**Background**

Police forces and inspection crews need to see over a scene within minutes of arriving by car. They need a hexacopter surveillance drone: a battery aircraft with six rotors and a steerable camera that sends live video. The same aircraft must sometimes lift other equipment in place of the camera.

**Goals**

- Lift a 6 kg payload, with a take-off mass of 18 kg at most.
- Fly for 40 minutes with the camera.
- At full mass, give a total thrust of at least 1.5 times the weight, for climbs and gusts.
- Turn the camera 150° to each side, from 30° above the horizon to straight down, and level it through 45° of bank.
- Keep the camera at least 120 mm off the ground in any attitude.
- Be made ready by one person without tools, with no way to fit a rotor where it would turn the wrong way.
- Let a person on the ground stop the rotors by hand, whatever the software does.

**Constraints**

- Ready to fly, it stands within a circle of 2.1 m. Packed, no piece is longer than 650 mm.
- It works in light rain and survives a level landing at twice its full weight.
- Existing payloads hang on four M3 screws at the corners of a 128 mm square, and have a plug for a keyed 15 mm push-pull socket.
- Volume is 80 aircraft a year. It is a premium product: cost matters less than lift and reliability.
- The maker is a small aircraft workshop. Moulds of its own pay only for pieces needed by the hundreds each year, and a few people assemble everything at benches.

---

## What the numbers ask

At 18 kg each rotor carries 18 × 9.81 / 6 = 29 N in a hover. For control in gusts I size each rotor and arm for 80 N. A landing at twice full weight puts 353 N on the skids, or 88 N on each of four struts.

The 18 kg limit and the 6 kg payload leave 12 kg for the aircraft, or 12.55 kg with its camera gimbal. The batteries alone take 4.8 kg, so mass governs most choices.

## Fitting six large rotors into a car

| Choice | Taken | Alternative | Why it loses |
|---|---|---|---|
| Arms | Plug-in, 560 mm long with pod | Folding along the body's sides | Arms of 509 mm on roots 169 mm fore and aft of centre pack to 680 mm, over the limit |
| Propellers | 589 mm, folding | 460 mm | Hover power rises by 589/460, from 1,400 to 1,790 W |
| | | 650 mm | The closest rotor axes are 645 mm apart, so discs overlap |
| Supply | Two 6S packs in series, 44.4 V | The same packs in parallel | Twice the current, four times the loss in the same leads |
| Packs | On a deck, under a top cover | Under the floor | A payload would hang at least 65 mm lower, on longer legs |
| Arm tube | Phenolic laminate | Aluminium, same section | Far stiffer, but about 80 g heavier per arm, 0.5 kg in all |

The body is longer than wide, so the diagonal rotors stand 660 mm from the centre and the side rotors 630 mm. About 57 mm remains between the closest discs.

## Rotor drive

At 80 N, momentum theory gives 877 W for this disc. With a figure of merit of 0.65 that is 1,350 W, or 2.3 N m at 5,670 rpm. The direct-drive outrunner gives 3 N m peak. A full-load hover needs 0.84 N m against 1.3 N m rated, so no reducer is needed.

Two 688 bearings carry a hollow shaft, and a clip under the lower one takes the thrust. Each blade turns on a 6 mm steel pin held in both hub plates. Its 1,700 N pull gives 1,700 / (2 × 28.3) = 30 MPa of shear. A disc spring grips the root, so a folded blade stays where it is put.

## An arm that comes off by hand

The collar's 34.88 mm spigot slides into a 35 mm bore in an aluminium root block. The block carries the bending moment, and a recess round the collar's flange takes the twist. One captive thumb screw holds the arm.

A key pin in each block enters one of the spigot's two keyways. A code pin in the arm shuts the other. The pins change sides with the rotor's hand, so a wrong arm stops 14 mm out. The electrical socket floats 0.5 mm, which keeps arm loads off its contacts.

The tube is 30 mm across with a 1.5 mm wall. At the spigot's outer bearing edge, 80 N × 472 mm = 38 N m; over a section modulus of 912 mm³ that is 42 MPa. I take the laminate's bending strength as 100 MPa. Stiffness is the weak side: at 7 GPa, 80 N bends the free length of tube by about 19 mm at the rotor.

## Body, legs and battery bay

Six milled panels join a 2 mm floor and top plate. Thin walls stand by tabs in slots and lap behind the panels' skins. Four posts and four ribs carry the deck. Straps and padded end stops hold the packs.

The struts splay by 14.5°. At the socket's mouth, 88 N × 81 mm / 331 mm³ = 22 MPa. A bonded doubler over each socket thickens the floor from 2 to 4 mm.

## Camera gimbal

Yaw, roll and pitch each have a gearless motor with a hollow shaft for the looms. Roll moves about 0.35 kg of camera and yoke; balanced within 5 mm, that asks for 0.017 N m, and pitch needs less. Both give 0.06 N m rated. Yaw has no weight to hold in level flight and gives 0.15 N m. A stop on each axis protects the looms when the power is off. Eight rubber balls isolate the unit.

## Pieces and how they are made

| Pieces | Material | Process and what it asks |
|---|---|---|
| Plates, walls, ribs, doublers | Phenolic laminate | Routed; round slot ends, notches beside tabs |
| Arm tubes, struts, skids, mast | Phenolic laminate | Sawn; cross holes where bolted |
| Panels, root blocks, pods, leg fittings, mast joint, gimbal links, camera plates | Aluminium 6061-T6 | Milled, anodised; pockets with cutter radii |
| Motor bases, bell caps, posts | Aluminium 6061-T6 | Turned, drilled |
| Motor shafts | Stainless steel 303 | Turned, fits ground |
| Hub plates | Aluminium 7075-T6 | Milled |
| Pack stops | Aluminium 6061-T6 | Sawn from angle |
| Arm collars, 480 a year | PBT-GF30 | Moulded with draft, seats then turned |
| Blades, 960 a year | PA6-GF30 | Moulded over a brass bush |
| Lamp lenses | PC | Moulded |
| Cover | ASA | Vacuum-formed; 5° draft |
| Mast head, camera case | PA12 | Printed from powder |
| Skid sleeves | Foam | Moulded |
| Gasket, battery pads | Foam | Laser-cut from sheet |
| Skid caps | ABS | Turned |
| Circuit boards | FR4 | Etched, assembled, coated |

Stators, magnet rings, gimbal motors, controllers, packs, radios, camera block, connectors, latch and hinges are bought.

## Power, leads and the stop

A 150 A fuse sits in the link between the packs, and pulling either pack plug cuts all drives. A board under the deck feeds two converters and, through a 60 A fuse each, six arm sockets. With the 150 A fuse alone, a short ahead of a controller could set its arm's leads alight. A 3.3 mm² lead takes (141 × 3.3)² = 216,000 A²s from 60 to 200 °C; the arm's fuse melts within 20,000 A²s, yet carries the controller's short 60 A peaks. Each arm's leads run through its tube to a 60 A controller in the pod. A loop in the main leads lets the deck lift out.

The latching stop button enables the buffer that passes the motor pulses. Pressed, or with a broken lead, it stops them in hardware. It sits between the rear propellers, where no hand should reach while they turn, so it guards only the set-up. For flight, a guarded hand-held radio stop is packed with each aircraft. Its own receiver has a latching contact in series with the button, past the flight board's program. Only a coded command opens that contact, so a lost signal doesn't trip it. The aerials of both receivers hang under the floor, clear of the packs and boards.

## Assembly and service

The floor takes its doublers, leg sockets and electronics first. Panels, ribs, five of the six walls, the deck, the front wall and the top plate follow, then legs, gimbal, packs, cover and mast. Arms are built separately and plugged in last.

To change packs, the mast folds back, the latch opens and the cover swings up. The mast must go first because the opening cover sweeps through its head. Four screws and a plug release the gimbal.

## Check against the brief

| Target | Verdict |
|---|---|
| 6 kg within 18 kg | Missed on the present estimate. The budget is 12.55 kg with gimbal, but summing the pieces gives about 14.18 kg. That leaves 4.4 kg in place of the gimbal. Flights with 6 kg need lighter packs, 1.2 kg each in place of 2.4 kg: 14.18 − 0.55 − 2.4 + 6 = 17.2 kg, for about 13 minutes to empty. The 0.8 kg left has to cover the estimate's error. Weigh the first aircraft |
| 40 minutes | Missed. There is no room for a safe reserve: 977 Wh / 1,400 W = 42 min to empty at budget mass, about 35 min at the estimated mass. High-energy packs of the same mass must hold 977 × 40/35 = 1,120 Wh plus the reserve; whether they fit and give 120 A has to be worked out |
| Thrust 1.5 × weight | Met by calculation, about 1.7. A full-load hover takes 1,400 × (18/12.55)^1.5 = 2.4 kW, or 54 A; (120/54)^(2/3) = 1.7 with climbs held to 120 A. That limit isn't in the model yet: the flight board's program must set it, as six controllers at 60 A each would blow the 150 A fuse in flight |
| Camera range | Met: 150° each way, 30° up, 90° down, 45° roll. Struts cross the view at about 106° and 148° of yaw |
| Camera 120 mm off the ground | Met: about 160 mm at worst |
| No tools, no wrong arm | Met: thumb screws, straps, hand plugs and coded spigots |
| Stop by hand | Met by calculation: the button guards the set-up, and the radio stop cuts the pulses in hardware while the rotors turn. Over 1 km, free space takes 92 dB from the hand-held unit's 14 dBm; the −78 dBm left is 27 dB above the −105 dBm that the receiver needs. The circuit, and the range beside the control link, are to be tested |
| 2.1 m circle | Met: 1.91 m over the blade tips |
| Packed pieces 650 mm | Met: an arm is 560 mm; the body on its legs is 569 mm high once the mast is folded and the whip unscrewed |
| Light rain | To be tested. The hatch has a gasket, but the bay is vented, so its boards are coated |
| Landing at twice weight | To be tested. The tubes hold by calculation, with at most 56 MPa in a skid loaded at its tip, but the floor round the doublers needs a drop test |
| Payload fixing and plug | Met for the fit: four press nuts on the 128 mm square, keyed 15 mm socket. The floor's sag under 6 kg is to be tested |
| 80 a year, premium | Processes suit the volume, with 320 or more a year of each moulded piece, except perhaps the cover: at 80 a year it needs a forming tool of its own, and whether that pays has to be worked out. Not costed |

Some further weaknesses remain. The arms' natural frequency must be measured before the control gains are set. If packs and leads have 20 mΩ between them, a dead short in an arm draws 50.4 V / 0.02 Ω = 2,500 A; whether the arm's fuse breaks that cleanly is to be tested. The gimbal has no brakes, so the camera hangs limp without power. Some signal leads share a plug type, so each is tried at the first power-up, with no blades on.

For the buyer: the model that follows has neither the lighter packs nor the high-energy ones, and both must be proven before we promise 6 kg or 40 minutes. No aircraft should be released before the flight board's program holds the current to 120 A, and the radio stop and the arm fuses have passed their tests.

design.py (build123d, millimetres) builds the pieces and their assembly, and ends with product, the parts list, where each made piece names the folder of its shop programs. Its other words: bodies: what moves as one, the first standing still; joins: how the copies of a body hold; joints: a tree, each at 0 in the pose drawn; stops: copies that meet at the end of a range; cables: drawn only; order: each copy with the way it comes from, and how far; show: about six seconds of the product at work; yearly: how many are made in a year; spec: the ratings, loads, sizes and flows of such a product; drives: what moves each axis; tools: tool points with their payload; balances: it walks, flies, swims or balances. Part 1 of 4:

FILE: design.py
"""Six-rotor surveillance drone with plug-in arms, folding propellers and a three-axis camera gimbal."""
import functools
import math

from build123d import *


# ---- Layout ----
FLOOR_Z = 362  # underside of the floor plate
PLATE = 2  # floor and top plate
WALL_H = 122  # between them
BAY_Z = FLOOR_Z + PLATE
RIM_Z = BAY_Z + WALL_H
TOP_Z = RIM_Z + PLATE
ARM_Z = 434  # where the arms' axes leave the body
DIHEDRAL = 2.5
SIDE_ROOT = 170
CORNER_ROOT = (107, 169)
CORNER_HEADING = 61
REACH = 463  # body face to rotor axis
# right, rear right, rear left, left, front left, front right
ROOTS = [(SIDE_ROOT, 0, 0), (*CORNER_ROOT, CORNER_HEADING), (-CORNER_ROOT[0], CORNER_ROOT[1], 180 - CORNER_HEADING),
         (-SIDE_ROOT, 0, 180), (-CORNER_ROOT[0], -CORNER_ROOT[1], 180 + CORNER_HEADING), (CORNER_ROOT[0], -CORNER_ROOT[1], -CORNER_HEADING)]
HUB_HEADINGS = [86, -8, 20, 88, -34, 26]
BLADE_FOLDS = [(0, 0), (-5, 9), (-5, 10), (2, -3), (0, 0), (1, -1)]

# ---- Screws: pitch, clearance hole ----
PITCH = {2: 0.4, 2.5: 0.45, 3: 0.5, 4: 0.7, 5: 0.8}
CLEAR = {2: 2.4, 2.5: 2.9, 3: 3.4, 4: 4.5, 5: 5.5}
TAPPING_PILOT = 1.7  # for ST2.2 screws in nylon
BOLT_HOLE, LOCK_HOLE = 3.1, 3.2  # close holes for M3 bolts that locate a tube
PRESS_NUT_HOLE = 4.2
SHOULDER, SHOULDER_PLAY = (4, 6), 0.2  # M3 shoulder screws: diameter, length; what they hold is so much thinner

# ---- Body ----
TOP_OUTLINE = [(31, -193), (41, -203), (101, -203), (161, -152), (176, -27), (176, 27), (161, 152), (101, 203)]  # right half
HATCH_OUTLINE = [(84, -154), (112, -126), (112, 132), (84, 160)]  # battery hatch in the top plate
FLOOR_LIP = 6  # the floor stands out past the walls
WALL_T, WALL_PLAY = 1.5, 0.15  # the walls' ends lap behind the panels' skins, and the ledges hold them upright
TAB_W, TAB_PLAY, WALL_LEAD_IN = 14, 0.1, 0.8
SIDE_TABS = (-22, 22)
END_TABS = (-50, 50)
PANEL_W, PANEL_D, PANEL_SKIN = 100, 14, 1.2
PANEL_LEDGE, LEDGE_Y, PANEL_RIM = 6, (36.5, 46.5), 2.5  # ledges take the plate screws; a thinner rim runs between them
PANEL_RIB = (24, 26)  # two upright ribs behind the skin
PANEL_PAD = 8  # face to the root block
FRAME, FRAME_Z, FRAME_DEPTH = (68, 22), 24, 0.3
PANEL_SCREWS = [(-10, -41), (-10, 41)]
LOUVRE, LOUVRE_Y, LOUVRE_Z = (18, 6), 38.5, (-30, -42, -54)  # the bay is vented, not sealed; it drains at the floor's slots
BLOCK_W, BLOCK_FLANGE, BLOCK_BOLT = 42, -21, 17  # root block
BLOCK_D, BLOCK_END, BLOCK_EAR = 38, -52, 7  # its barrel, with an ear on each side
BLOCK_LEAD_IN = -9.2  # where the cone that leads the O-ring in meets the bore
SOCKET_FLANGE, SOCKET_FLOAT = SHOULDER[1] - SHOULDER_PLAY, 0.5  # the socket floats on two shoulder screws, so its contacts carry no load
SOCKET_SCREWS = [(-22.5, 0), (22.5, 0)]
POST_D, POST_THREAD = 7, 11
RIM_POSTS = [(147, 103), (-147, 103)]
DECK_Z, DECK_T = 458, 2  # battery deck
DECK_OUTLINE = [(84, -119), (105, -84), (105, 84), (84, 119), (60, 119), (60, 143)]  # right half; it lifts out through the hatch
DECK_POSTS = [(x, y) for x in (-100, 100) for y in (-66, 66)]
RIB_L, RIB_AT, RIB_TABS = 124, 76, (-28, 28)  # four ribs round the electronics
RIB_WINDOW, RIB_WINDOWS = (32, 76), (-40, 0, 40)
PACK, PACK_X, PAD_T = (90, 200, 65), 48, 2  # 6S 22 Ah packs
PACK_Z = DECK_Z + DECK_T + PAD_T
STRAP_W, STRAP_T, STRAP_Y, STRAP_ROOM = 20, 1.2, (-52, 52), 2.5
STOP, STOP_L, STOP_X, STOP_PLAY = (15, 20, 2), 36, 60, 0.5  # a padded angle at each end of each pack: foot, height, wall
STOP_HOLES = [(-10, 9), (10, 9)]
INLET, INLET_AT, INLET_SCREW = (36, 18), [(29, 130), (-29, 130)], 23  # QS12 panel sockets, with 22 mm for fingers on each side of a plug's grip
FUSE, FUSE_AT = (60, 22, 22), (0, 105)  # main fuse in the link between the packs, under the deck
POWER_BOARD, POWER_HOLES, POWER_LIFT = (110, 100, 2), [(x, y) for x in (-49, 49) for y in (-44, 44)], 10
POWER_Z = BAY_Z + POWER_LIFT
POWER_OUTLETS = [(43, 0), (26, 36), (-26, 36), (-43, 0), (-26, -36), (26, -36)]  # one for each arm
ARM_FUSE, ARM_FUSE_AT = (12, 8, 5), [(28, 0), (26, 22), (-26, 22), (-28, 0), (-26, -22), (26, -22)]  # one before each outlet
POWER_INLETS = [(0, 40), (-9, 7)]  # plus, minus
POWER_SENSE = (-44, 22)  # pack voltage and current for the flight board
POWER_AUX = [(9, -22), (-9, -22)]  # to the converters
SHELF_LIFT, SHELF_T = 45, 1.5  # flight controller shelf
SHELF_Z = POWER_Z + POWER_BOARD[2] + SHELF_LIFT
FLIGHT_BOARD, FLIGHT_HOLES, FLIGHT_LIFT = (84, 72, 1.6), [(x, y) for x in (-36, 36) for y in (-30, 30)], 8
FLIGHT_BALL, FLIGHT_NECK = 10, 5  # four soft balls carry its 35 g at 24 Hz, half the rotors' speed in a hover
FLIGHT_Z = SHELF_Z + SHELF_T + FLIGHT_LIFT
FLIGHT_MOTOR_PORTS = [(36, 0), (36, 12), (-36, 12), (-36, 0), (-36, -12), (36, -12)]
FLIGHT_PORTS = {"power": (-13, -30), "receiver": (-1, 30), "gimbal": (9, -30), "navigation": (-24, 30), "radio": (20, 30), "sense": (-22, 18),
                "stop": (-11.5, 30), "service": (9.5, 30), "stop receiver": (-18, 30)}
RADIO, RADIO_AT = (56, 64, 22), (0, 140)
CONVERTER, CONVERTER_AT = (26, 46, 12), [(112, 0), (-112, 0)]
RECEIVER, RECEIVER_AT = (44, 24, 12), (0, 92)
AERIAL_AT, AERIAL_L = [(34, 92), (-34, 92)], 50
STOP_RECEIVER, STOP_RECEIVER_AT, STOP_AERIAL_AT = (20, 36, 10), (-56, 138), (-50, 174)  # for the hand-held radio stop
BUTTON_AT, BUTTON_D, BUTTON_TRAVEL = (-12, 438), 16, 2.5  # stop button in the rear wall: x, z
USB_AT, USB_D = (14, 438), 12  # service socket beside it
PAYLOAD_AT, PAYLOAD_D = (0, -63), 15  # socket in the floor for the gimbal or another payload
PAYLOAD_NUTS = [(x, y) for x in (-64, 64) for y in (-64, 64)]  # a heavy payload hangs here, under the centre of gravity
GIMBAL_BOX, GIMBAL_BOX_AT = (45, 36, 19), (0, -171)
UNIT_SCREW = 12  # half the spacing of the two screws under each cased unit

# ---- Cover ----
COVER_OUTLINE = [(31, -168), (41, -176), (97, -176), (144, -129), (144, 0), (135, 40), (129, 135), (92, 176)]  # right half
GASKET_T, GASKET_W, GASKET_LIP, GASKET_SQUEEZE = 4, 7, 0.8, 1.3  # soft closed-cell foam; it keeps rain out of the hatch
COVER_Z = TOP_Z + GASKET_T - GASKET_SQUEEZE
COVER_H, COVER_WALL, COVER_DRAFT, COVER_ROUND = 78, 1.9, 5, 3.5
CROWN_X, CROWN_FRONT, CROWN_REAR = 75, -90, 110  # the flat top
CROWN_THINNING = 0.3
SIDE_SLOPE, FRONT_SLOPE, REAR_SLOPE = 39, 28, 33
CHANNEL_W, CHANNEL_DEPTH, CHANNEL_Y = 38, 7, 28  # half width
SCOOP_DEPTH, SCOOP_Y = 10, 42  # sunken facets at the rear corners
HINGE_X, HINGE_W, HINGE_RISE, HINGE_LEAF = (-32, 32), 30, 4.5, 1.2
HINGE_HOLES, HINGE_FOOT, HINGE_BACK, COVER_OPENS = (-10, 10), 5.5, 11, 100
BEDDING = 0.1  # sealant under the hinges and the catch plate
SPINE_OUTLINE, SPINE_T, SPINE_EYE = [(-86, 0), (-80, -20), (-60, -20), (24, -5), (24, 0)], 2, (-70, -14)  # spreads the stay's pull over the crown
STAY_HOLES = [(0, 20), (0, 10)]  # where the stay is tied to the deck
LATCH_Z, LATCH_W, LATCH_PIVOT, LATCH_HOLES = 474, 22, 7.5, (-14, -30)
LATCH_SETTING = 2  # slots in the front wall set the gasket's squeeze
BAIL_PIVOT, BAIL_KNEE, BAIL_WIRE = (-6.5, 7.5), (19, 4), 2  # up the wall, out from it; shut, the bail pulls 5 mm past the lever's centre
KEEPER_H, KEEPER_HOLES, KEEPER_HOOK = 17, (-5.5, 5.5), (-7.5, 3.5)  # above the rim; hook below and in front of its screws

# ---- Mast and whip ----
MAST_AT, MAST_D, MAST_WALL, MAST_TOP = (-171, 103), 6, 1, 663
FOOT_T, FOOT_D, FOOT_W = 4, 13, 11
FOLD_Z, FOLD_PLAY, MAST_FOLDS = 14, 0.1, 90  # the mast folds back before the cover opens
MAST_LOCK, MAST_LOCK_SEAT = 8, (6.1, 1.5)  # above the pivot, the thumb screw's collar enters a seat in the knuckle and locks it upright
LAP_T = SHOULDER[1] - SHOULDER_PLAY
KNUCKLE_SEAT, KNUCKLE_H, KNUCKLE_BORE = 15, 29, 13
HEAD_OUTLINE = [(10, -44), (37, 2), (28, 32), (10, 40)]  # right half
HEAD_H, HEAD_WALL, HEAD_BASE_T = 15, 1.6, 2.5
HEAD_SCREWS = [(0, -32), (24, 14), (-24, 14)]
HEAD_LEAD = (8, 30)
WHIP_AT, WHIP_L, EAR_R = (177, 103), 295, 9
SMA_D, SMA_PITCH, SMA_HOLE = 6.35, 0.7, 6.5  # SMA bulkhead, 1/4-36 UNS
MAST_LEAD_AT = (-146, 86)
COAX_Z = 468
WALL_GROMMET, TOP_GROMMET = (5, 3), (10, 3)  # hole, bore; they are slit and grip their leads, whose plugs pass the bare holes

# ---- Arm: x runs outward from the body's face ----
TUBE_D, TUBE_WALL, TUBE_START = 30, 1.5, -25
SEAT_X, FLANGE_T = -3.5, 4
FLANGE_W, FLANGE_TOP, FLANGE_BOTTOM, FLANGE_R, FLANGE_PLAY = 47, 29, -62, 5, 0.25
GATE_RELIEF_R, GATE_RELIEF_Z = 12, FLANGE_TOP + 1  # a scallop in the panel's recess clears the vestige of the gate on the flange's upper edge
SPIGOT_D, SPIGOT_END, SPIGOT_PLAY = 35, -51, 0.12  # the spigot carries the arm's moment; its PBT doesn't swell in the damp, and the play leaves room for heat
# A key pin in the root block runs in one of the spigot's two keyways, and clocks the arm 16 mm before its pins meet. A code pin shuts the other
# keyway and clocks the plug. The two change sides with the rotor's hand, so an arm of the wrong hand stops 14 mm out
KEY_D, KEY_X, CODE_X, KEY_PRESS = 4, -28, -38, 0.02
KEYWAY_W, KEYWAY_DEPTH, KEYWAY_MOUTH = 4.2, 1.8, (9, 5)  # the mouth's width and length
KEYWAY_Y, KEYWAY_END = (SPIGOT_D - SPIGOT_PLAY) / 2 - KEYWAY_DEPTH, KEY_X + 0.4
KEY_SIDES = [1, -1] * 3
SEAL_X, SEAL_W, SEAL_D = -11.5, 2, 32.6  # its O-ring, squeezed 20%, stops rain that runs down the arm
COLLAR_L, COLLAR_D = 50, (38.8, 35.6)
GUSSET_T, GUSSET_TOP, GUSSET_BOTTOM, GUSSET_SIDE = 2.6, 28, -41, 22.5  # the lower one reaches the thumb screw's boss
CROSS_BOLT_X, CROSS_BOLT_SEAT, NUT_SEAT = 42, 17.5, 8
THUMB_Z, THUMB_BOSS = -46, 6
THUMB_THREAD, THUMB_LIP = 6, 3  # the waisted screw is wound through a tapped lip in the boss, and stays with its arm
PLUG_D, PLUG_FACE = 27, -41  # its pins stand back inside the spigot
PLUG_PINS = [(6, 0, 4, 8), (-6, 0, 4, 8), (-3, 7, 1.5, 6), (0, 7, 1.5, 6), (3, 7, 1.5, 6), (0, -7.5, 2.5, 9.5)]  # y, z, diameter, length of power, signal and guide pins
GLUE_GAP = 0.2  # on the diameter of a bonded tube

# ---- Pod: origin on the rotor axis, level with the tube's axis ----
POD_R, POD_TOP, POD_BRIM, POD_BOTTOM, POD_WALL = 35.5, 12, 7, -19, 1.6
POD_CEILING, POD_FLOOR, FIN_ROOT, POD_BACK, POD_FRONT = 10, -14, -15.5, -27, 32
NECK_R, NECK_START, TUBE_STOP, SEAT_ROUND = 18.5, -86, -38, 3.5
RAIL_W, RAIL_H, RAIL_Y, SLOT_FLOOR, BACK_FLOOR = 48, 8, 16.5, 3, 17.1
RAIL_SLOTS = [-62 + 4 * k for k in range(7)]
FLANK_SLOTS, FLANK_Y, SLOT_W = [-82 + 4 * k for k in range(12)], 13.8, 2.2  # the ribs run on up the neck's flanks
CABLE_WAY = (11.5, -12)  # half width, floor
FIN_SLOTS = [-24 + 4.5 * k for k in range(14)]
CLAMP_GAP, CLAMP_GAP_END = 0.4, -45  # the gap ends short of the tube's mouth; the halves and the lens are bedded in neutral-cure silicone
DRAIN_D, DRAINS = 3, [(FIN_SLOTS[0], y) for y in (-20, 20)]  # at the pod's lowest end, so that no water runs down the tube to the plug
CLAMP_SCREWS = [(x, y) for x in (-77, -68) for y in (-20, 20)]
NOSE_SCREWS = [(28.5, -18.5), (28.5, 18.5)]
TAPER_X, NOSE_X, BROW_X, NOSE_W = 28, 42, 44, 40
LOCK_SCREW_X, LOCK_SEAT = -60, 18.2
LENS_Z, LENS_SCREW, LENS_T, LENS_THREAD = -5.5, 15.5, 1.5, 5.2
LAMP_BOARD, LAMP_X = (25, 9.6, 1.6), 35.2
ESC, ESC_X = (46, 36, 11), -3

# ---- Motor and propeller, in the pod's frame ----
MOTOR_D, MOTOR_BOLTS, MOTOR_PILOT = 70, 30, 20
WIRE_HOLE, WIRE_R, PHASE_WIRE = 7, 15, 4  # a bushed hole for each 12 AWG phase lead
BASE_VENT, BASE_VENT_R, BASE_VENTS = 11, 27.5, 12  # lightening holes under the stator
BASE_SHOULDER, BASE_SEAT_TOP = 20, 25
BEARING, BEARING_PRESS = (8, 16, 5), 0.01  # 688, pressed against a shoulder with retaining compound, which holds it when the base is hot
JOURNAL, SHAFT_BORE = 7.99, 4  # ground to g6: the inner rings slide, and a wave washer preloads them
PRELOAD_GAP = 0.3  # the shim is picked to set it; the washer is so low that it springs back when a hand presses the bell down on it
BEARING_Z = (10, 31)
STATOR_D, STATOR_BORE, STATOR_H, SLOTS, MAGNETS = 62, 40, 15, 24, 28
BELL_Z, CAP_Z, CAP_TOP, CAP_D, CAP_SKIRT = 16, 39.5, 44, 72, 3
RIM_BREAK = 0.3  # on the rims of base and cap, which a hand meets when it spreads the blades
CAP_GROOVE = (0.8, 0.5)  # round its rim: width, depth
SHAFT_SEAT, SHAFT_HEAD, SHAFT_PRESS = 10.5, 13, 0.045  # as tight as H7/u6: the warm cap still grips under the rotor's rocking moment in fast flight
HUB_BOLTS, PIVOT_X, PIVOT_D, PIVOT_L = 25, 28, 6, 16
HUB_W, HUB_ARM_W, HUB_BASE_T, HUB_TOP_T, SPACER_W = 20, 10, 4.5, 5, 6.4
BLADE_ROOT_T, BLADE_EYE, BLADE_BUSH = 8, 12, (6.05, 9)  # a moulded-in bush spreads the blade's 1,700 N pull and holds its pitch
BLADE_CORING = (7, 9.5, 1.8)  # a groove in each face of the eye keeps its walls even: radii, depth
BLADE_GATE_X = 0.6 - BLADE_EYE  # the gate lies on a flat at the back of the eye, where its vestige clears the hub's spacer
BLADE_FAIRING = [(4, 0, 0, 10.5, 3), (16, 0.5, 0, 9, 3.1), (42, 1, 0.3, 3, 1.2)]  # from the eye into the blade: station, y, z, half width, half height
BLADE_DIMPLE = (19, 1, 2.4)  # the floor of a round recess in it
WASHER_D, WASHER_T, SPRING_GAP = 18, 0.5, 0.5  # a disc spring grips each root with 145 N
HUB_GAP = 2 * WASHER_T + BLADE_ROOT_T + SPRING_GAP
BLADE_Z = CAP_TOP + HUB_BASE_T + WASHER_T + BLADE_ROOT_T / 2
CLAMP_Z = CAP_TOP + HUB_BASE_T + HUB_GAP
# from the pivot: station, leading edge (y, z), trailing edge (y, z), thickness
BLADE_ROWS = [(4, 8, -0.8, -8, -0.8, 3.4), (12, 16, -0.4, -13, -1.2, 3.8), (22, 20, 1.5, -22.5, -4.5, 4.3), (36, 21, 4, -27.5, -8, 4.4), (55, 21, 5, -28, -9, 4.2),
              (100, 21, 5.5, -22, -5, 3.8), (145, 21, 5.5, -16, -2, 3.3), (200, 20.5, 4.5, -10, 0, 2.7), (242, 19, 4, -4.5, 1.2, 2.1), (260, 17.5, 3.8, -2, 1.8, 1.8), (266, 14, 3.5, 1, 2.2, 1.6)]
BLADE_SWING = (-100, 107)  # back and forward, until the root meets the hub's spacer

# ---- Landing gear: z runs up the strut from the skid's axis ----
SKID_X, SKID_L, SKID_D, SKID_WALL = 202, 432, 16, 1
SLEEVE_D, SLEEVE_L, SLEEVE_GROOVES = 34, 102, 5
SLEEVE_BORE = SKID_D - 0.6  # stretched over the skid
STRUT_Y, STRUT_D, STRUT_WALL, SPLAY = 100, 22, 1, 14.5
LEG_L = (FLOOR_Z - SLEEVE_D / 2) / math.cos(math.radians(SPLAY))  # skid's axis to the floor plate
STRUT_FOOT, STRUT_HEAD = 11, 11  # the strut's ends, from the skid's axis and from the floor plate
FERRULE_D, FERRULE_FLATS, FERRULE_L, FERRULE_BOLT = 27, 25.4, 22, 13
TEE_W, TEE_R, TEE_NECK = 20, 10.5, 9
LEG_SCREW, STRUT_PLAY = 13, 0.15  # each leg pulls out of its two sockets for packing
DOUBLER_D, DOUBLER_HOLE = 60, 16  # bonded inside the floor over each socket, to spread a landing's moment
LEG_X = SKID_X - LEG_L * math.sin(math.radians(SPLAY))

# ---- Gimbal: origin where its three axes meet, the camera looks along -y ----
GIMBAL_AT = (0, -142, 224)
GIMBAL_POSE = (-11, -27, -12)
CAMERA, CAMERA_WALL, CAMERA_BEVEL, CAMERA_PLATE = (52, 84, 66), 2, 4, 2
CAMERA_SCREWS = [(x, z) for x in (-20.5, 20.5) for z in (-27.5, 27.5)]
CAMERA_LENS = 20
MODULE_W, MODULE_SCREW, CAMERA_SIDE = 34, 12, 4.5
CAMERA_X = -6  # beside the roll axis, where it balances the pitch motor
LOOM, LOOM_PASS = 1.8, 30  # a loom leaves each link this far from the next axis, to enter its motor's bore from behind
AXIS_MOTOR, YAW_MOTOR = (35, 12, 8), (44, 28, 12)  # diameter, case, rotor
MOTOR_FACE, MOTOR_HOLLOW, PITCH_FLANGE = 8, 6, 15  # bolt radius, cable bore, half spacing of the flange screws
LINK_HOLE, LINK_PILOT = 8, 1.5  # each motor face has a pilot round its bore
LINK_W, LINK_T, YOKE_BACK, YOKE_GAP = 24, 3.5, 62, 2
IDLER_BEARING, IDLER_T = (4, 9, 4), 5.5  # 684, and the arm that holds it
IDLER_SEAT = 12  # a soft sleeve round the bearing lets it follow the pitch motor's own two
HANGER_LIFT, HANGER_T, HANGER_POSTS = 25, 2, [(x, y) for x in (-34, 34) for y in (-44, 44)]
DAMPER_D, DAMPER_H, DAMPER_NECK = 13.6, 10, 7
DAMPERS = [(sx * x, sy * y) for sx in (-1, 1) for sy in (-1, 1) for x, y in ((36, 17), (22, 32))]
# A stop pin on each axis, a few degrees past its range, keeps the unpowered gimbal from winding up its looms
STOP_PIN_D, STOP_PIN_THREAD = 5, 8
YAW_STOP_AT, YAW_STOP_L = (0, -35), 35  # hangs from the hanger plate and meets the yaw arm's sides
ROLL_STOP_Z, ROLL_STOP_L = 22, 25  # stands over the roll motor and meets the yoke's back
ROLL_LEAD_IN = 25  # the roll motor's loom passes beside it, this many degrees round the case
PITCH_STOP_R, PITCH_GROOVE = 9.5, (3.6, 3)  # a screw's tip in the idler arm runs in a groove of the camera's side: width, depth
PITCH_RANGE, PITCH_OVERRUN = (-30, 90), 3  # up and down, and the groove's reach past them
HANGER_Z = FLOOR_Z - HANGER_LIFT - HANGER_T
CRADLE_Z = HANGER_Z + HANGER_T + DAMPER_H
YAW_FACE = CRADLE_Z - YAW_MOTOR[1] - YAW_MOTOR[2] - GIMBAL_AT[2]
ROLL_FACE = YOKE_BACK + LINK_T + AXIS_MOTOR[1] + AXIS_MOTOR[2]
PITCH_FACE = CAMERA_X + CAMERA[0] / 2 + AXIS_MOTOR[1] + AXIS_MOTOR[2]
IDLER_FACE = CAMERA_X - CAMERA[0] / 2 - YOKE_GAP

# ---- Features and places ----
CUT = Mode.SUBTRACT
UP, DOWN, OUT, IN, LEFT, RIGHT = (0, 0, 1), (0, 0, -1), (1, 0, 0), (-1, 0, 0), (0, 1, 0), (0, -1, 0)
ON = (Align.CENTER, Align.CENTER, Align.MIN)


def facing(at, way):
    """A place whose z axis points along way."""
    return Plane(at, z_dir=way).location


def block(xs, ys, zs, mode=Mode.ADD):
    with Locations((sum(xs) / 2, sum(ys) / 2, sum(zs) / 2)):
        Box(abs(xs[1] - xs[0]), abs(ys[1] - ys[0]), abs(zs[1] - zs[0]), mode=mode)


def rods(d, spots, way, length, mode=Mode.ADD):
    with Locations(*[facing(at, way) for at in spots]):
        Cylinder(d / 2, length, align=ON, mode=mode)


def holes(d, spots, way, depth):
    rods(d, spots, way, depth, CUT)


def tapped(m, spots, way, depth):
    """Blind threads, drilled three pitches deeper."""
    holes(m, spots, way, depth)
    holes(m - PITCH[m], spots, way, depth + 3 * PITCH[m])


def sinks(d, spots, way, depth=None):
    """90 degree countersinks and lead-ins, d across at the face."""
    with Locations(*[facing(at, way) for at in spots]):
        Cone(d / 2, d / 2 - (depth or d / 2), depth or d / 2, align=ON, mode=CUT)


def both_halves(half):
    return [*half, *[(-x, y) for x, y in reversed(half)]]


def outline(points, plane=Plane.XY, radius=0, grow=0):
    """A polygon with rounded corners."""
    if sum(a[0] * b[1] - b[0] * a[1] for a, b in zip(points, [*points[1:], points[0]])) < 0:
        points = points[::-1]
    with BuildSketch(plane) as sketch:
        Polygon(*points, align=None)
        if grow:
            offset(amount=grow, kind=Kind.INTERSECTION)
        if radius:
            fillet(sketch.vertices(), radius)
    return sketch.sketch


def spin(profile):
    """Revolves (radius, z) corners about z."""
    revolve(outline(profile, Plane.XZ), Axis.Z)


def circle_of(radius, count, z, start=0):
    return [(radius * math.cos(a), radius * math.sin(a), z) for a in (math.radians(start + 360 * k / count) for k in range(count))]


def at_z(spots, z):
    return [(x, y, z) for x, y in spots]


def spot(place, at):
    return tuple((place * Pos(*at)).position)


def way_of(place, way):
    return tuple((place * Pos(*way)).position - place.position)


def wall_ends(a, b):
    """Where the middle plane of the wall between two panel corners ends: in the nooks between the panels' skins and ledges."""
    along, ends = (Vector(*CORNERS[b]) - Vector(*CORNERS[a])).normalized(), []
    for corner in (a, b):
        panel, side = PANELS[corner // 2], corner % 2 * 2 - 1
        dx, dy = (abs(along.dot(Vector(way_of(panel, way)))) * WALL_T / 2 for way in (LEFT, OUT))
        ends.append(Vector(spot(panel, (-PANEL_SKIN - WALL_PLAY - dx, side * (LEDGE_Y[1] + WALL_PLAY + dy), BAY_Z - ARM_Z))))
    return ends


def wall_place(a, b):
    """An upright plate between two panel corners: x runs from a to b, y up, and it is drawn about its middle plane."""
    start, end = wall_ends(a, b)
    along = (end - start).normalized()
    return Plane((start + end) / 2, x_dir=along, z_dir=along.cross(Vector(UP))).location


PANELS = [Pos(x, y, ARM_Z) * Rot(0, 0, heading) for x, y, heading in ROOTS]
TILT = Rot(0, -DIHEDRAL, 0)
ARMS = [panel * TILT for panel in PANELS]
PODS = [arm * Pos(REACH, 0, 0) for arm in ARMS]
HUBS = [pod * Rot(0, 0, heading - root[2]) for pod, heading, root in zip(PODS, HUB_HEADINGS, ROOTS)]
PIVOTS = [hub * Rot(0, 0, 180 * end) * Pos(PIVOT_X, 0, BLADE_Z) for hub in HUBS for end in (0, 1)]
BLADES = [pivot * Rot(0, 0, BLADE_FOLDS[k // 2][k % 2]) for k, pivot in enumerate(PIVOTS)]
CORNERS = [spot(panel, (0, side * PANEL_W / 2, 0))[:2] for panel in PANELS for side in (-1, 1)]
SIDE_WALLS = [wall_place(a, b) for a, b in ((1, 2), (6, 5), (7, 8), (0, 11))]
END_WALLS = [wall_place(a, b) for a, b in ((9, 10), (4, 3))]
SIDE_SPAN, END_SPAN = (round(math.dist(*map(tuple, wall_ends(a, b))), 1) for a, b in ((1, 2), (3, 4)))
FRONT_Y = END_WALLS[0].position.Y - WALL_T / 2
BUTTON, USB = (Plane((x, -FRONT_Y, z), x_dir=OUT, z_dir=LEFT).location for x, z in (BUTTON_AT, USB_AT))
PAYLOAD = Pos(*PAYLOAD_AT, FLOOR_Z) * Rot(0, 180, 0)
AERIALS = [facing((*at, BAY_Z), DOWN) for at in (*AERIAL_AT, STOP_AERIAL_AT)]
PACK_STOPS = [Rot(0, 0, turn) * Pos(x, PACK[1] / 2 + STOP_PLAY + PAD_T, DECK_Z + DECK_T) for turn in (0, 180) for x in (-STOP_X, STOP_X)]
STOP_SCREWS = [spot(stop, (x, y, 0))[:2] for stop in PACK_STOPS for x, y in STOP_HOLES]
PLATE_SCREWS = [spot(panel, (x, y, 0))[:2] for panel in PANELS for x, y in PANEL_SCREWS]
LEGS = [Rot(0, 0, turn) * Pos(SKID_X, y, SLEEVE_D / 2) * Rot(0, -SPLAY, 0) for turn in (0, 180) for y in (-STRUT_Y, STRUT_Y)]
SKID_ENDS = [facing((x, side * SKID_L / 2, SLEEVE_D / 2), (0, -side, 0)) for x in (SKID_X, -SKID_X) for side in (-1, 1)]
LEG_AT = [(side * LEG_X, side * y) for side in (1, -1) for y in (-STRUT_Y, STRUT_Y)]
LEG_HOLES = [(x, y) for x in (-LEG_SCREW, LEG_SCREW) for y in (-LEG_SCREW, LEG_SCREW)]
LEG_SCREWS = [(x + dx, y + dy) for x, y in LEG_AT for dx, dy in LEG_HOLES]
UNIT_SCREWS = [(x + side * UNIT_SCREW * (size[0] > size[1]), y + side * UNIT_SCREW * (size[0] < size[1])) for size, (x, y) in
               ((RADIO, RADIO_AT), (CONVERTER, CONVERTER_AT[0]), (CONVERTER, CONVERTER_AT[1]), (RECEIVER, RECEIVER_AT), (GIMBAL_BOX, GIMBAL_BOX_AT), (STOP_RECEIVER, STOP_RECEIVER_AT)) for side in (-1, 1)]
FUSE_SCREWS = [(FUSE_AT[0] + side * UNIT_SCREW, FUSE_AT[1]) for side in (-1, 1)]
HANGER_SCREWS = [(GIMBAL_AT[0] + x, GIMBAL_AT[1] + y) for x, y in HANGER_POSTS]
YAW = Pos(*GIMBAL_AT) * Rot(0, 0, GIMBAL_POSE[0])
ROLL = YAW * Rot(0, GIMBAL_POSE[1], 0)
TIP = ROLL * Pos(CAMERA_X, 0, 0) * Rot(GIMBAL_POSE[2], 0, 0)
HINGE_Y = COVER_OUTLINE[-1][1] + (HINGE_RISE + BEDDING) / math.cos(math.radians(COVER_DRAFT)) - (TOP_Z + HINGE_RISE - COVER_Z) * math.tan(math.radians(COVER_DRAFT))
HINGES = [Pos(x, HINGE_Y, TOP_Z + HINGE_RISE) for x in HINGE_X]
HINGE_SCREWS = [spot(hinge, (x, HINGE_FOOT, 0))[:2] for hinge in HINGES for x in HINGE_HOLES]
LEAVES = [hinge * Rot(COVER_DRAFT, 0, 0) for hinge in HINGES]
LATCH = Plane((0, FRONT_Y, LATCH_Z), x_dir=UP, z_dir=RIGHT).location
KEEPER = Pos(0, COVER_OUTLINE[0][1], COVER_Z) * Rot(-COVER_DRAFT, 0, 0) * Plane((0, -BEDDING, KEEPER_H), x_dir=UP, z_dir=RIGHT).location
SPINE = Plane((-SPINE_T / 2, 0, COVER_Z + COVER_H - COVER_WALL + CROWN_THINNING), x_dir=LEFT, z_dir=OUT).location
MAST_FOLD, MAST_HEAD = Pos(*MAST_AT, TOP_Z + FOLD_Z), Pos(*MAST_AT, MAST_TOP)
RIBS = [Rot(0, 0, turn) * Plane((0, -RIB_AT, BAY_Z), x_dir=OUT, z_dir=RIGHT).location for turn in (0, 90, 180, 270)]


# ---- Body ----
def tab_slots(places, tabs):
    """Slots for the tabs of upright plates, with the router's round ends."""
    with BuildSketch() as slots:
        for place in places:
            along = way_of(place, OUT)
            with Locations(*[spot(place, (x, 0, 0))[:2] for x in tabs]):
                SlotCenterToCenter(TAB_W, WALL_T + 2 * TAB_PLAY, rotation=math.degrees(math.atan2(along[1], along[0])))
    return slots.sketch


def tabbed_sheet(length, height, tabs, top):
    """An upright plate with tabs on its top and bottom edges; its corners lead in, and a notch beside each tab clears the cutter's radius."""
    with BuildSketch(Plane.XY.offset(-WALL_T / 2)) as sheet:
        with Locations((0, height / 2)):
            Rectangle(length, height)
        with Locations(*[(x, (height + top - PLATE) / 2) for x in tabs]):
            Rectangle(TAB_W, height + top + PLATE)
        chamfer([v for v in sheet.vertices() if v.Y < -1 or v.Y > height + 1 or (abs(v.X) > length / 2 - 1 and v.Y < 1)], WALL_LEAD_IN)
        with Locations(*[(x + side * (TAB_W / 2 + 1.1), y) for x in tabs for side in (-1, 1) for y in (0, height)]):
            Circle(1.1, mode=CUT)
    return sheet.sketch


def make_floor_plate():
    notch = FLANGE_W / 2 + 4
    lip = [spot(panel, (x, y, 0))[:2] for panel in PANELS for x, y in
           ((FLOOR_LIP, -PANEL_W / 2 - 2), (FLOOR_LIP, -notch - 6), (0, -notch), (0, notch), (FLOOR_LIP, notch + 6), (FLOOR_LIP, PANEL_W / 2 + 2))]
    with BuildPart() as plate:
        extrude(outline(lip, radius=4), PLATE)
        extrude(tab_slots(SIDE_WALLS, SIDE_TABS), PLATE, mode=CUT)
        extrude(tab_slots(END_WALLS, END_TABS), PLATE, mode=CUT)
        extrude(tab_slots(RIBS, RIB_TABS), PLATE, mode=CUT)
        holes(CLEAR[3], at_z([*PLATE_SCREWS, *RIM_POSTS, *DECK_POSTS, *POWER_HOLES, *LEG_SCREWS, *UNIT_SCREWS, *HANGER_SCREWS], 0), UP, PLATE)
        holes(PRESS_NUT_HOLE, at_z(PAYLOAD_NUTS, 0), UP, PLATE)
        holes(PAYLOAD_D + 0.2, [(*PAYLOAD_AT, 0)], UP, PLATE)
        holes(SMA_HOLE, at_z([*AERIAL_AT, STOP_AERIAL_AT], 0), UP, PLATE)
    return plate.part


def make_top_plate():
    with BuildPart() as plate:
        with BuildSketch() as shape:
            add(outline(both_halves(TOP_OUTLINE), radius=4))
            with Locations((0, WHIP_AT[1])):
                SlotCenterToCenter(2 * WHIP_AT[0], 2 * EAR_R)  # ears for mast and whip
            fillet([v for v in shape.vertices() if 160 < abs(v.X) < 172 and abs(abs(v.Y - WHIP_AT[1]) - EAR_R) < 0.01], 4)
            add(outline(both_halves(HATCH_OUTLINE), radius=10), mode=CUT)
        extrude(amount=PLATE)
        extrude(tab_slots(SIDE_WALLS, SIDE_TABS), PLATE, mode=CUT)
        extrude(tab_slots(END_WALLS, END_TABS), PLATE, mode=CUT)
        holes(CLEAR[3], at_z([*PLATE_SCREWS, *RIM_POSTS, MAST_AT], 0), UP, PLATE)
        holes(PRESS_NUT_HOLE, at_z(HINGE_SCREWS, 0), UP, PLATE)
        holes(SMA_HOLE, [(*WHIP_AT, 0)], UP, PLATE)
        holes(TOP_GROMMET[0], [(*MAST_LEAD_AT, 0)], UP, PLATE)
    return plate.part


def make_side_wall(coax=False):
    with BuildPart() as wall:
        extrude(tabbed_sheet(SIDE_SPAN, WALL_H, SIDE_TABS, PLATE), WALL_T)
        if coax:
            holes(WALL_GROMMET[0], [(0, COAX_Z - BAY_Z, -WALL_T)], UP, 2 * WALL_T)
    return wall.part


def make_antenna_wall():
    return make_side_wall(coax=True)


def make_rear_wall():
    with BuildPart() as wall:
        extrude(tabbed_sheet(END_SPAN, WALL_H, END_TABS, PLATE), WALL_T)
        for (x, z), d in ((BUTTON_AT, BUTTON_D), (USB_AT, USB_D)):
            holes(d + 0.2, [(x, z - BAY_Z, -WALL_T)], UP, 2 * WALL_T)
    return wall.part


def make_front_wall():
    with BuildPart() as wall:
        extrude(tabbed_sheet(END_SPAN, WALL_H, END_TABS, PLATE), WALL_T)
        with BuildSketch():
            with Locations(*[(0, LATCH_Z + x - BAY_Z) for x in LATCH_HOLES]):
                SlotCenterToCenter(LATCH_SETTING, LOCK_HOLE, rotation=90)
        extrude(amount=WALL_T, both=True, mode=CUT)
    return wall.part


def make_rib():
    height = DECK_Z - BAY_Z
    with BuildPart() as rib:
        extrude(tabbed_sheet(RIB_L, height, RIB_TABS, DECK_T), WALL_T)
        with BuildSketch():
            with Locations(*[(x, height / 2) for x in RIB_WINDOWS]):
                RectangleRounded(*RIB_WINDOW, 6)
            with Locations(*[(x, height) for x in STRAP_Y]):  # the pack straps slide under the deck here
                RectangleRounded(STRAP_W + 4, 2 * STRAP_ROOM, 1.5)
        extrude(amount=WALL_T, both=True, mode=CUT)
    return rib.part


def make_deck():
    strap_x = [x + side * (PACK[0] + STRAP_T) / 2 for x in (-PACK_X, PACK_X) for side in (-1, 1)]
    with BuildPart() as deck:
        with BuildSketch():
            add(outline(both_halves(DECK_OUTLINE), radius=5))
            with Locations(*[(x, y) for x in strap_x for y in STRAP_Y]):
                SlotCenterToCenter(STRAP_W - 0.4, STRAP_T + 0.4, rotation=90, mode=CUT)
            with Locations(*[(x, 0) for x in (-45, 45)]):
                RectangleRounded(46, 132, 8, mode=CUT)
            with Locations((0, -104)):
                RectangleRounded(70, 18, 8, mode=CUT)
            with Locations(*INLET_AT):
                RectangleRounded(INLET[0] + 0.4, INLET[1] + 0.4, 2, mode=CUT)  # QS12 panel socket
        extrude(amount=DECK_T)
        extrude(tab_slots(RIBS, RIB_TABS), DECK_T, mode=CUT)
        holes(CLEAR[3], at_z([*DECK_POSTS, *[(x + side * INLET_SCREW, y) for x, y in INLET_AT for side in (-1, 1)], *FUSE_SCREWS, *STOP_SCREWS, *STAY_HOLES], 0), UP, DECK_T)
    return deck.part


def make_pack_stop():
    foot, height, wall = STOP
    with BuildPart() as stop:
        extrude(outline([(0, 0), (foot, 0), (foot, wall), (wall, wall), (wall, height), (0, height)], Plane.YZ), STOP_L / 2, both=True)
        holes(CLEAR[3], at_z(STOP_HOLES, 0), UP, wall)
    return stop.part


def make_stop_pad():
    with BuildPart() as pad:
        with BuildSketch():
            RectangleRounded(STOP_L, STOP[1], 2)
        extrude(amount=PAD_T)
    return pad.part


def make_shelf():
    with BuildPart() as shelf:
        with BuildSketch():
            RectangleRounded(*POWER_BOARD[:2], 6)
            RectangleRounded(60, 50, 8, mode=CUT)
            with Locations((0, 50), (0, -50)):
                RectangleRounded(72, 30, 8, mode=CUT)
            with Locations((55, 0), (-55, 0)):
                RectangleRounded(28, 56, 8, mode=CUT)
        extrude(amount=SHELF_T)
        holes(CLEAR[3], at_z(POWER_HOLES, 0), UP, SHELF_T)
        holes(FLIGHT_NECK, at_z(FLIGHT_HOLES, 0), UP, SHELF_T)
    return shelf.part


def make_post(length):
    with BuildPart() as post:
        Cylinder(POST_D / 2, length, align=ON)
        chamfer(post.edges().filter_by(GeomType.CIRCLE), 0.3)
        tapped(3, [(0, 0, 0)], UP, POST_THREAD)
        tapped(3, [(0, 0, length)], DOWN, POST_THREAD)
    return post.part


def make_rim_post():
    return make_post(WALL_H)


def make_deck_post():
    return make_post(DECK_Z - BAY_Z)


def flange_shape(x, grow=0):
    with BuildSketch(Plane.YZ.offset(x)) as shape:
        with Locations((0, (FLANGE_TOP + FLANGE_BOTTOM) / 2)):
            RectangleRounded(FLANGE_W + 2 * grow, FLANGE_TOP - FLANGE_BOTTOM + 2 * grow, FLANGE_R + grow)
    return shape.sketch


def block_bolts(x):
    return [(x, y, z) for y in (-BLOCK_BOLT, BLOCK_BOLT) for z in (-BLOCK_BOLT, BLOCK_BOLT)]


def make_arm_panel():
    low, high = BAY_Z - ARM_Z, RIM_Z - ARM_Z
    along = way_of(TILT, IN)
    with BuildPart() as panel:
        block((-PANEL_D, 0), (-PANEL_W / 2, PANEL_W / 2), (low, high))
        # pockets behind the skin
        for side in (-1, 1):
            for end, rim in ((PANEL_W, PANEL_LEDGE), (LEDGE_Y[0], PANEL_RIM)):
                extrude(outline([(side * y, z) for y, z in ((PANEL_RIB[1], low + rim), (end, low + rim), (end, high - rim), (PANEL_RIB[1], high - rim))],
                                Plane.YZ.offset(-PANEL_SKIN), 3.5), -PANEL_D, mode=CUT)
            block((-PANEL_D, -PANEL_SKIN), (side * LEDGE_Y[1], side * PANEL_W), (low, high), CUT)  # the nook for a wall's end
        for z0, z1, floor in ((low + PANEL_RIM, high - PANEL_RIM, PANEL_PAD), (FLANGE_TOP + 3, high - PANEL_RIM, PANEL_SKIN), (low + PANEL_RIM, -24, 4)):
            with BuildSketch(Plane.YZ.offset(-floor)):
                with Locations((0, (z0 + z1) / 2)):
                    RectangleRounded(2 * PANEL_RIB[0], z1 - z0, 3.5)
            extrude(amount=-PANEL_D, mode=CUT)
        rods(13, [(-3, 0, THUMB_Z)], IN, PANEL_PAD - 3)  # boss for the thumb screw
        with BuildSketch(Plane.YZ):
            with Locations(*[(side * LOUVRE_Y, z) for side in (-1, 1) for z in LOUVRE_Z]):
                SlotOverall(*LOUVRE)
        extrude(amount=-PANEL_SKIN, mode=CUT)
        with BuildSketch(Plane.YZ):  # shallow frame over the arm
            with Locations((0, FRAME_Z)):
                RectangleRounded(*FRAME, 4)
        extrude(amount=-FRAME_DEPTH, mode=CUT)
        holes(3, at_z(PANEL_SCREWS, high), DOWN, PANEL_LEDGE)
        holes(3, at_z(PANEL_SCREWS, low), UP, PANEL_LEDGE)
        # the arm's seat leans by the dihedral; its sides take the arm's twist
        extrude(TILT * flange_shape(SEAT_X, FLANGE_PLAY), 10, mode=CUT)
        holes(2 * GATE_RELIEF_R, [spot(TILT, (SEAT_X, 0, GATE_RELIEF_Z - GATE_RELIEF_R))], way_of(TILT, OUT), 10)
        holes(SPIGOT_D + 0.4, [spot(TILT, (0, 0, 0))], along, PANEL_D)
        sinks(SPIGOT_D + 1.6, [spot(TILT, (SEAT_X, 0, 0))], along)
        holes(CLEAR[4], [spot(TILT, at) for at in block_bolts(SEAT_X)], along, 7)
        sinks(9.2, [spot(TILT, at) for at in block_bolts(SEAT_X)], along)
        holes(5, [spot(TILT, (SEAT_X, 0, THUMB_Z))], along, 9)
    return panel.part


def make_root_block():
    face = TILT.inverse() * Pos(-PANEL_PAD, 0, 0)
    with BuildPart() as root:
        with BuildSketch(Plane.YZ.offset(BLOCK_FLANGE)):
            RectangleRounded(BLOCK_W, BLOCK_W, 3)
        extrude(amount=-BLOCK_FLANGE)
        split(bisect_by=Plane(face.position, z_dir=way_of(face, OUT)), keep=Keep.BOTTOM)
        with BuildSketch(Plane.YZ.offset(BLOCK_END)) as barrel:
            Circle(BLOCK_D / 2)
            SlotCenterToCenter(2 * SOCKET_SCREWS[1][0], BLOCK_EAR)
            fillet([v for v in barrel.vertices() if abs(math.hypot(v.X, v.Y) - BLOCK_D / 2) < 0.01 and abs(v.Y) > 1], 4.2)
        extrude(amount=BLOCK_FLANGE - BLOCK_END)
        holes(SPIGOT_D, [(0, 0, 0)], IN, -BLOCK_END)
        sinks(SPIGOT_D - 2 * BLOCK_LEAD_IN, [(0, 0, 0)], IN, -BLOCK_LEAD_IN)
        holes(KEY_D - KEY_PRESS, [(KEY_X, -BLOCK_W, 0)], LEFT, 2 * BLOCK_W)
        tapped(4, block_bolts(SEAT_X), IN, 13.5)
        tapped(3, [(BLOCK_END, y, z) for y, z in SOCKET_SCREWS], OUT, 9)
    return root.part


# ---- Cover ----
def slope(at, way, degrees):
    """A plane through at that falls toward way."""
    tilt = math.radians(degrees)
    return Plane(at, z_dir=Vector(way) * math.sin(tilt) + Vector(UP) * math.cos(tilt))


def hollow_above(planes, sink):
    """The room above all of these planes, each lowered by sink."""
    with BuildPart() as room:
        Box(600, 600, 300)
        for plane in planes:
            split(bisect_by=plane.offset(-sink), keep=Keep.TOP)
    return room.part


@functools.cache
def cover_form(inset=0.0, skirt=0.0):
    """The faceted body of the cover; with inset, the tool that it is formed over."""
    crown = Plane.XY.offset(COVER_H)
    flanks = [slope((side * CROWN_X, 0, COVER_H), (side, 0, 0), SIDE_SLOPE) for side in (-1, 1)]
    with BuildPart() as form:
        extrude(outline(both_halves(COVER_OUTLINE), Plane.XY.offset(-skirt), grow=skirt * math.tan(math.radians(COVER_DRAFT)) - inset), COVER_H + skirt, taper=COVER_DRAFT)
        for plane in (*flanks, slope((0, CROWN_FRONT, COVER_H), RIGHT, FRONT_SLOPE), slope((0, CROWN_REAR, COVER_H), LEFT, REAR_SLOPE), *[crown] * bool(inset)):
            split(bisect_by=plane.offset(-inset), keep=Keep.BOTTOM)
        add(hollow_above([crown.offset(-CHANNEL_DEPTH), slope((0, CHANNEL_Y, COVER_H), LEFT, 25), *[slope((side * CHANNEL_W, 0, COVER_H), (-side, 0, 0), 42) for side in (-1, 1)]], inset), mode=CUT)
        for side, flank in zip((-1, 1), flanks):
            ramp = Plane((side * CROWN_X, SCOOP_Y, COVER_H), z_dir=flank.z_dir + Vector(0, 0.4, 0))
            add(hollow_above([flank.offset(-SCOOP_DEPTH), ramp, slope((side * (CROWN_X + 8), 0, COVER_H - 6), (side, 0, 0), 68)], inset), mode=CUT)
        rounds = [edge for edge in form.edges() if edge.bounding_box().max.Z > 1]
        fillet(rounds, COVER_ROUND - inset)
    return form.part


COVER_HOLES = [*[(spot(Pos(0, 0, -COVER_Z) * KEEPER, (0, y, 1)), way_of(KEEPER, DOWN)) for y in KEEPER_HOLES],
               *[(spot(Pos(0, 0, -COVER_Z) * leaf, (x, 1 - HINGE_RISE, HINGE_BACK)), way_of(leaf, RIGHT)) for leaf in LEAVES for x in HINGE_HOLES]]


def make_cover():
    with BuildPart() as cover:
        add(cover_form())
        add(Pos(0, 0, CROWN_THINNING) * cover_form(COVER_WALL, 1), mode=CUT)
        for at, way in COVER_HOLES:
            holes(CLEAR[3], [at], way, 5)
    return cover.part


def make_cover_spine():
    with BuildPart() as spine:
        extrude(outline(SPINE_OUTLINE, radius=1), SPINE_T)
        holes(CLEAR[3], [(*SPINE_EYE, 0)], UP, SPINE_T)
    return spine.part


def make_gasket():
    with BuildPart() as gasket:
        extrude(outline(both_halves(COVER_OUTLINE), radius=3, grow=GASKET_LIP), GASKET_T)
        extrude(outline(both_halves(COVER_OUTLINE), radius=3, grow=GASKET_LIP - GASKET_W), GASKET_T, mode=CUT)
    return gasket.part


def make_pack_pad():
    with BuildPart() as pad:
        with BuildSketch():
            RectangleRounded(PACK[0] - 20, PACK[1] - 10, 6)
            RectangleRounded(40, 132, 8, mode=CUT)
        extrude(amount=PAD_T)
    return pad.part


# ---- Mast ----
def lap_side(top, bottom, round_at):
    """A half of the folding joint seen along its screw; the corner toward the fold is round."""
    half = FOOT_W / 2
    with BuildSketch(Plane.YZ) as side:
        with Locations((0, (top + bottom) / 2)):
            Rectangle(FOOT_W, top - bottom)
        fillet([v for v in side.vertices() if v.X > 0 and abs(v.Y - round_at) < 0.01], half)
    return side.sketch

def make_mast_foot():
    reach, shoulder, top = RIM_POSTS[1][0] - MAST_AT[0], FOLD_Z - FOOT_W / 2 - FOLD_PLAY, FOLD_Z + MAST_LOCK + 4
    with BuildPart() as foot:
        with BuildSketch():
            with Locations((reach / 2, 0)):
                SlotCenterToCenter(reach, FOOT_D + 5)
        extrude(amount=FOOT_T)
        block((-FOOT_D / 2, FOOT_D / 2), (-FOOT_W / 2, FOOT_W / 2), (0, shoulder))  # stops the knuckle upright and flat
        extrude(lap_side(top, 0, top), FOOT_D / 2)
        tapped(3, [(0, 0, 0)], UP, 5)
        holes(CLEAR[3], [(reach, 0, 0)], UP, FOOT_T)
        holes(3, [(0, 0, FOLD_Z), (0, 0, FOLD_Z + MAST_LOCK)], OUT, FOOT_D / 2)
    return foot.part


def make_mast_knuckle():
    """Its origin lies on the pivot."""
    with BuildPart() as knuckle:
        extrude(lap_side(KNUCKLE_SEAT, -FOOT_W / 2, -FOOT_W / 2), -LAP_T)
        block((0, LAP_T), (-FOOT_W / 2, FOOT_W / 2), (MAST_LOCK + 4.3, KNUCKLE_SEAT))
        rods(FOOT_W - 0.6, [(0, 0, KNUCKLE_SEAT)], UP, KNUCKLE_H - KNUCKLE_SEAT)
        holes(MAST_D + GLUE_GAP, [(0, 0, KNUCKLE_H)], DOWN, KNUCKLE_BORE)
        sinks(MAST_D + 1, [(0, 0, KNUCKLE_H)], DOWN)
        holes(SHOULDER[0] + 0.05, [(0, 0, 0)], IN, LAP_T)
        with BuildSketch(Plane.YZ):  # the thumb screw's shank leaves by this slot as the mast folds
            SlotArc(Edge.make_circle(MAST_LOCK, start_angle=90, end_angle=160), CLEAR[3])
        extrude(amount=-LAP_T, mode=CUT)
        holes(MAST_LOCK_SEAT[0], [(-LAP_T, 0, MAST_LOCK)], OUT, MAST_LOCK_SEAT[1])
    return knuckle.part


def make_tube(d, wall, length, cross=(), upright=()):
    """A tube along z with cross holes; upright: holes in one wall only."""
    with BuildPart() as tube:
        with BuildSketch():
            Circle(d / 2)
            Circle(d / 2 - wall, mode=CUT)
        extrude(amount=length)
        for z in cross:
            holes(BOLT_HOLE, [(-d, 0, z)], OUT, 2 * d)
        for z in upright:
            holes(LOCK_HOLE, [(0, d, z)], RIGHT, d)
    return tube.part


MAST_Z = TOP_Z + FOLD_Z + KNUCKLE_H - KNUCKLE_BORE


def make_mast():
    return make_tube(MAST_D, MAST_WALL, MAST_TOP - MAST_Z)


def make_head_base():
    with BuildPart() as base:
        extrude(outline(both_halves(HEAD_OUTLINE), radius=2), HEAD_BASE_T)
        rods(MAST_D + 5, [(0, 0, 0)], DOWN, 9)
        holes(MAST_D + 0.3, [(0, 0, 0)], DOWN, 9)
        holes(CLEAR[2], at_z(HEAD_SCREWS, 0), UP, HEAD_BASE_T)
        holes(4.5, [(*HEAD_LEAD, 0)], UP, HEAD_BASE_T)
    return base.part


def make_head_shell():
    with BuildPart() as shell:
        extrude(outline(both_halves(HEAD_OUTLINE), radius=2), HEAD_H - 4)
        extrude(outline(both_halves(HEAD_OUTLINE), Plane.XY.offset(HEAD_H - 4), radius=2), 4, taper=20)
        extrude(outline(both_halves(HEAD_OUTLINE), radius=1, grow=-HEAD_WALL - 0.6), HEAD_H - HEAD_WALL, mode=CUT)
        rods(6, at_z(HEAD_SCREWS, 0), UP, HEAD_H - 1)
        holes(TAPPING_PILOT, at_z(HEAD_SCREWS, 0), UP, 9)
    return shell.part


# ---- Landing gear ----
def ferrule(z):
    with BuildSketch(Plane.XY.offset(z)) as shape:
        Circle(FERRULE_D / 2)
        Rectangle(FERRULE_FLATS, 2 * FERRULE_D, mode=Mode.INTERSECT)
    return shape.sketch


def make_leg_socket():
    """Its origin lies on the floor plate's underside, with z up the strut."""
    level = Rot(0, SPLAY, 0)
    with BuildPart() as socket:
        with BuildSketch(Plane.XY.offset(-STRUT_HEAD + 1.5)):
            with Locations((-1.5, 0)):
                RectangleRounded(39, 34, 4)
        extrude(amount=20)
        split(bisect_by=Plane(level), keep=Keep.BOTTOM)
        extrude(ferrule(-STRUT_HEAD + 1.5), -FERRULE_L - 1.5)
        holes(STRUT_D + STRUT_PLAY, [(0, 0, -STRUT_HEAD)], DOWN, FERRULE_L)
        sinks(STRUT_D + 1.1, [(0, 0, -STRUT_HEAD - FERRULE_L)], UP)
        holes(STRUT_D - 3, [(0, 0, 10)], DOWN, 30)
        holes(3, [spot(level, at) for at in at_z(LEG_HOLES, 1)], way_of(level, DOWN), 16)
        holes(BOLT_HOLE, [(-FERRULE_D, 0, -STRUT_HEAD - FERRULE_BOLT)], OUT, 2 * FERRULE_D)
    return socket.part


def make_leg_doubler():
    with BuildPart() as doubler:
        Cylinder(DOUBLER_D / 2, PLATE, align=ON)
        holes(DOUBLER_HOLE, [(0, 0, 0)], UP, PLATE)
        holes(CLEAR[3], at_z(LEG_HOLES, 0), UP, PLATE)
    return doubler.part


def make_skid_tee():
    with BuildPart() as tee:
        with BuildSketch(Plane.XZ):
            Circle(TEE_R)
            lean = math.atan2(TEE_NECK, FERRULE_FLATS / 2) - math.acos(TEE_R / math.hypot(FERRULE_FLATS / 2, TEE_NECK))
            add(outline(both_halves([(TEE_R * math.cos(lean), TEE_R * math.sin(lean)), (FERRULE_FLATS / 2, TEE_NECK)])))
        extrude(amount=TEE_W / 2, both=True)
        extrude(ferrule(TEE_NECK), STRUT_FOOT + FERRULE_L - TEE_NECK)
        holes(STRUT_D + GLUE_GAP, [(0, 0, STRUT_FOOT)], UP, FERRULE_L)
        sinks(STRUT_D + 1.1, [(0, 0, STRUT_FOOT + FERRULE_L)], DOWN)
        holes(SKID_D + GLUE_GAP, [(0, -FERRULE_D, 0)], LEFT, 2 * FERRULE_D)
        holes(BOLT_HOLE, [(-FERRULE_D, 0, STRUT_FOOT + FERRULE_BOLT)], OUT, 2 * FERRULE_D)
    return tee.part


STRUT_L = round(LEG_L - STRUT_FOOT - STRUT_HEAD, 2)


def make_strut():
    return make_tube(STRUT_D, STRUT_WALL, STRUT_L, cross=(FERRULE_BOLT, STRUT_L - FERRULE_BOLT))


def make_skid():
    return make_tube(SKID_D, SKID_WALL, SKID_L)


def make_skid_sleeve():
    with BuildPart() as sleeve:
        Cylinder(SLEEVE_D / 2, SLEEVE_L, align=ON)
        fillet(sleeve.edges().filter_by(GeomType.CIRCLE), 3)
        with Locations(*[(0, 0, SLEEVE_L * (k + 1) / (SLEEVE_GROOVES + 1)) for k in range(SLEEVE_GROOVES)]):
            Torus(SLEEVE_D / 2 + 0.6, 1.6, mode=CUT)
        holes(SLEEVE_BORE, [(0, 0, 0)], UP, SLEEVE_L)
    return sleeve.part


SKID_CAP = [(5.5, -3), (14, -3), (15, -2), (15, 0), (6.9, 0), (6.9, 11), (6.4, 12), (5.5, 12)]


def make_skid_cap():
    with BuildPart() as cap:
        spin(SKID_CAP)
    return cap.part


# ---- Arm ----
@functools.cache
def collar_moulding(stock=0.0):
    """The collar before its seats are cut; stock lies on spigot and bores."""
    face = SEAT_X + FLANGE_T
    lean = math.tan(math.radians(0.55)) * bool(stock)
    with BuildPart() as collar:
        extrude(flange_shape(SEAT_X), FLANGE_T, taper=1.5)
        with Locations(facing((face, 0, 0), OUT)):
            Cone(COLLAR_D[0] / 2, COLLAR_D[1] / 2, COLLAR_L - face, align=ON)
        for way, root, end in ((UP, (GUSSET_BOTTOM, GUSSET_TOP), COLLAR_L - 4), (LEFT, (-GUSSET_SIDE, GUSSET_SIDE), CROSS_BOLT_X - 6)):
            tip = COLLAR_D[1] / 2 - 0.3
            for x, (low, high), t in ((face, root, GUSSET_T), (end, (-tip, tip), GUSSET_T - 1)):
                with BuildSketch(Plane((x, 0, 0), x_dir=way, z_dir=OUT)):
                    with Locations(((low + high) / 2, 0)):
                        Rectangle(high - low, t)
            loft()
        spigot, bore, stop = (SPIGOT_D - SPIGOT_PLAY) / 2 + stock, (TUBE_D + GLUE_GAP) / 2 - stock, (PLUG_D + GLUE_GAP) / 2 - stock
        revolve(outline([(SPIGOT_END, 0), (SPIGOT_END, spigot), (SEAT_X, spigot + lean * (SEAT_X - SPIGOT_END)), (SEAT_X, 0)]), Axis.X)
        revolve(outline([(SPIGOT_END, 0), (SPIGOT_END, stop), (TUBE_START, stop - lean * (TUBE_START - SPIGOT_END)), (TUBE_START, bore - lean * (COLLAR_L - TUBE_START)), (COLLAR_L, bore), (COLLAR_L, 0)]), Axis.X, mode=CUT)
        with Locations(facing((face, 0, THUMB_Z), OUT)):
            Cone(6, 5.8, THUMB_BOSS, align=ON)
        holes(4, [(SEAT_X, 0, THUMB_Z)], OUT, FLANGE_T + THUMB_BOSS)
    return collar.part


def make_arm_collar():
    spigot = (SPIGOT_D - SPIGOT_PLAY) / 2
    with BuildPart() as collar:
        add(collar_moulding())
        revolve(outline([(SEAL_X - SEAL_W / 2, SEAL_D / 2), (SEAL_X + SEAL_W / 2, SEAL_D / 2), (SEAL_X + SEAL_W / 2, spigot + 1), (SEAL_X - SEAL_W / 2, spigot + 1)]), Axis.X, mode=CUT)
        revolve(outline([(SPIGOT_END, spigot - 1), (SPIGOT_END + 2, spigot + 1), (SPIGOT_END, spigot + 1)]), Axis.X, mode=CUT)
        sinks(TUBE_D + 1.1, [(COLLAR_L, 0, 0)], IN)
        holes(BOLT_HOLE, [(CROSS_BOLT_X, -COLLAR_L, 0)], LEFT, 2 * COLLAR_L)
        for side in (-1, 1):
            holes(NUT_SEAT, [(CROSS_BOLT_X, side * CROSS_BOLT_SEAT, 0)], (0, side, 0), 5)
            with BuildSketch(Plane((0, side * KEYWAY_Y, 0), x_dir=OUT, z_dir=(0, side, 0))):
                with Locations(((SPIGOT_END + KEYWAY_END) / 2, 0)):
                    SlotCenterToCenter(KEYWAY_END - SPIGOT_END, KEYWAY_W)
                mouth = [(SPIGOT_END, KEYWAY_MOUTH[0] / 2), (SPIGOT_END + KEYWAY_MOUTH[1], KEYWAY_W / 2)]
                add(outline([*mouth, *[(x, -y) for x, y in reversed(mouth)]]))
            extrude(amount=2 * KEYWAY_DEPTH, mode=CUT)
        holes(KEY_D + 0.1, [(CODE_X, -SPIGOT_D, 0)], LEFT, 2 * SPIGOT_D)
        holes(5, [(SEAT_X, 0, THUMB_Z)], OUT, FLANGE_T + THUMB_BOSS)
        holes(CLEAR[5], [(SEAT_X, 0, THUMB_Z)], OUT, FLANGE_T + THUMB_BOSS - THUMB_LIP)
    return collar.part
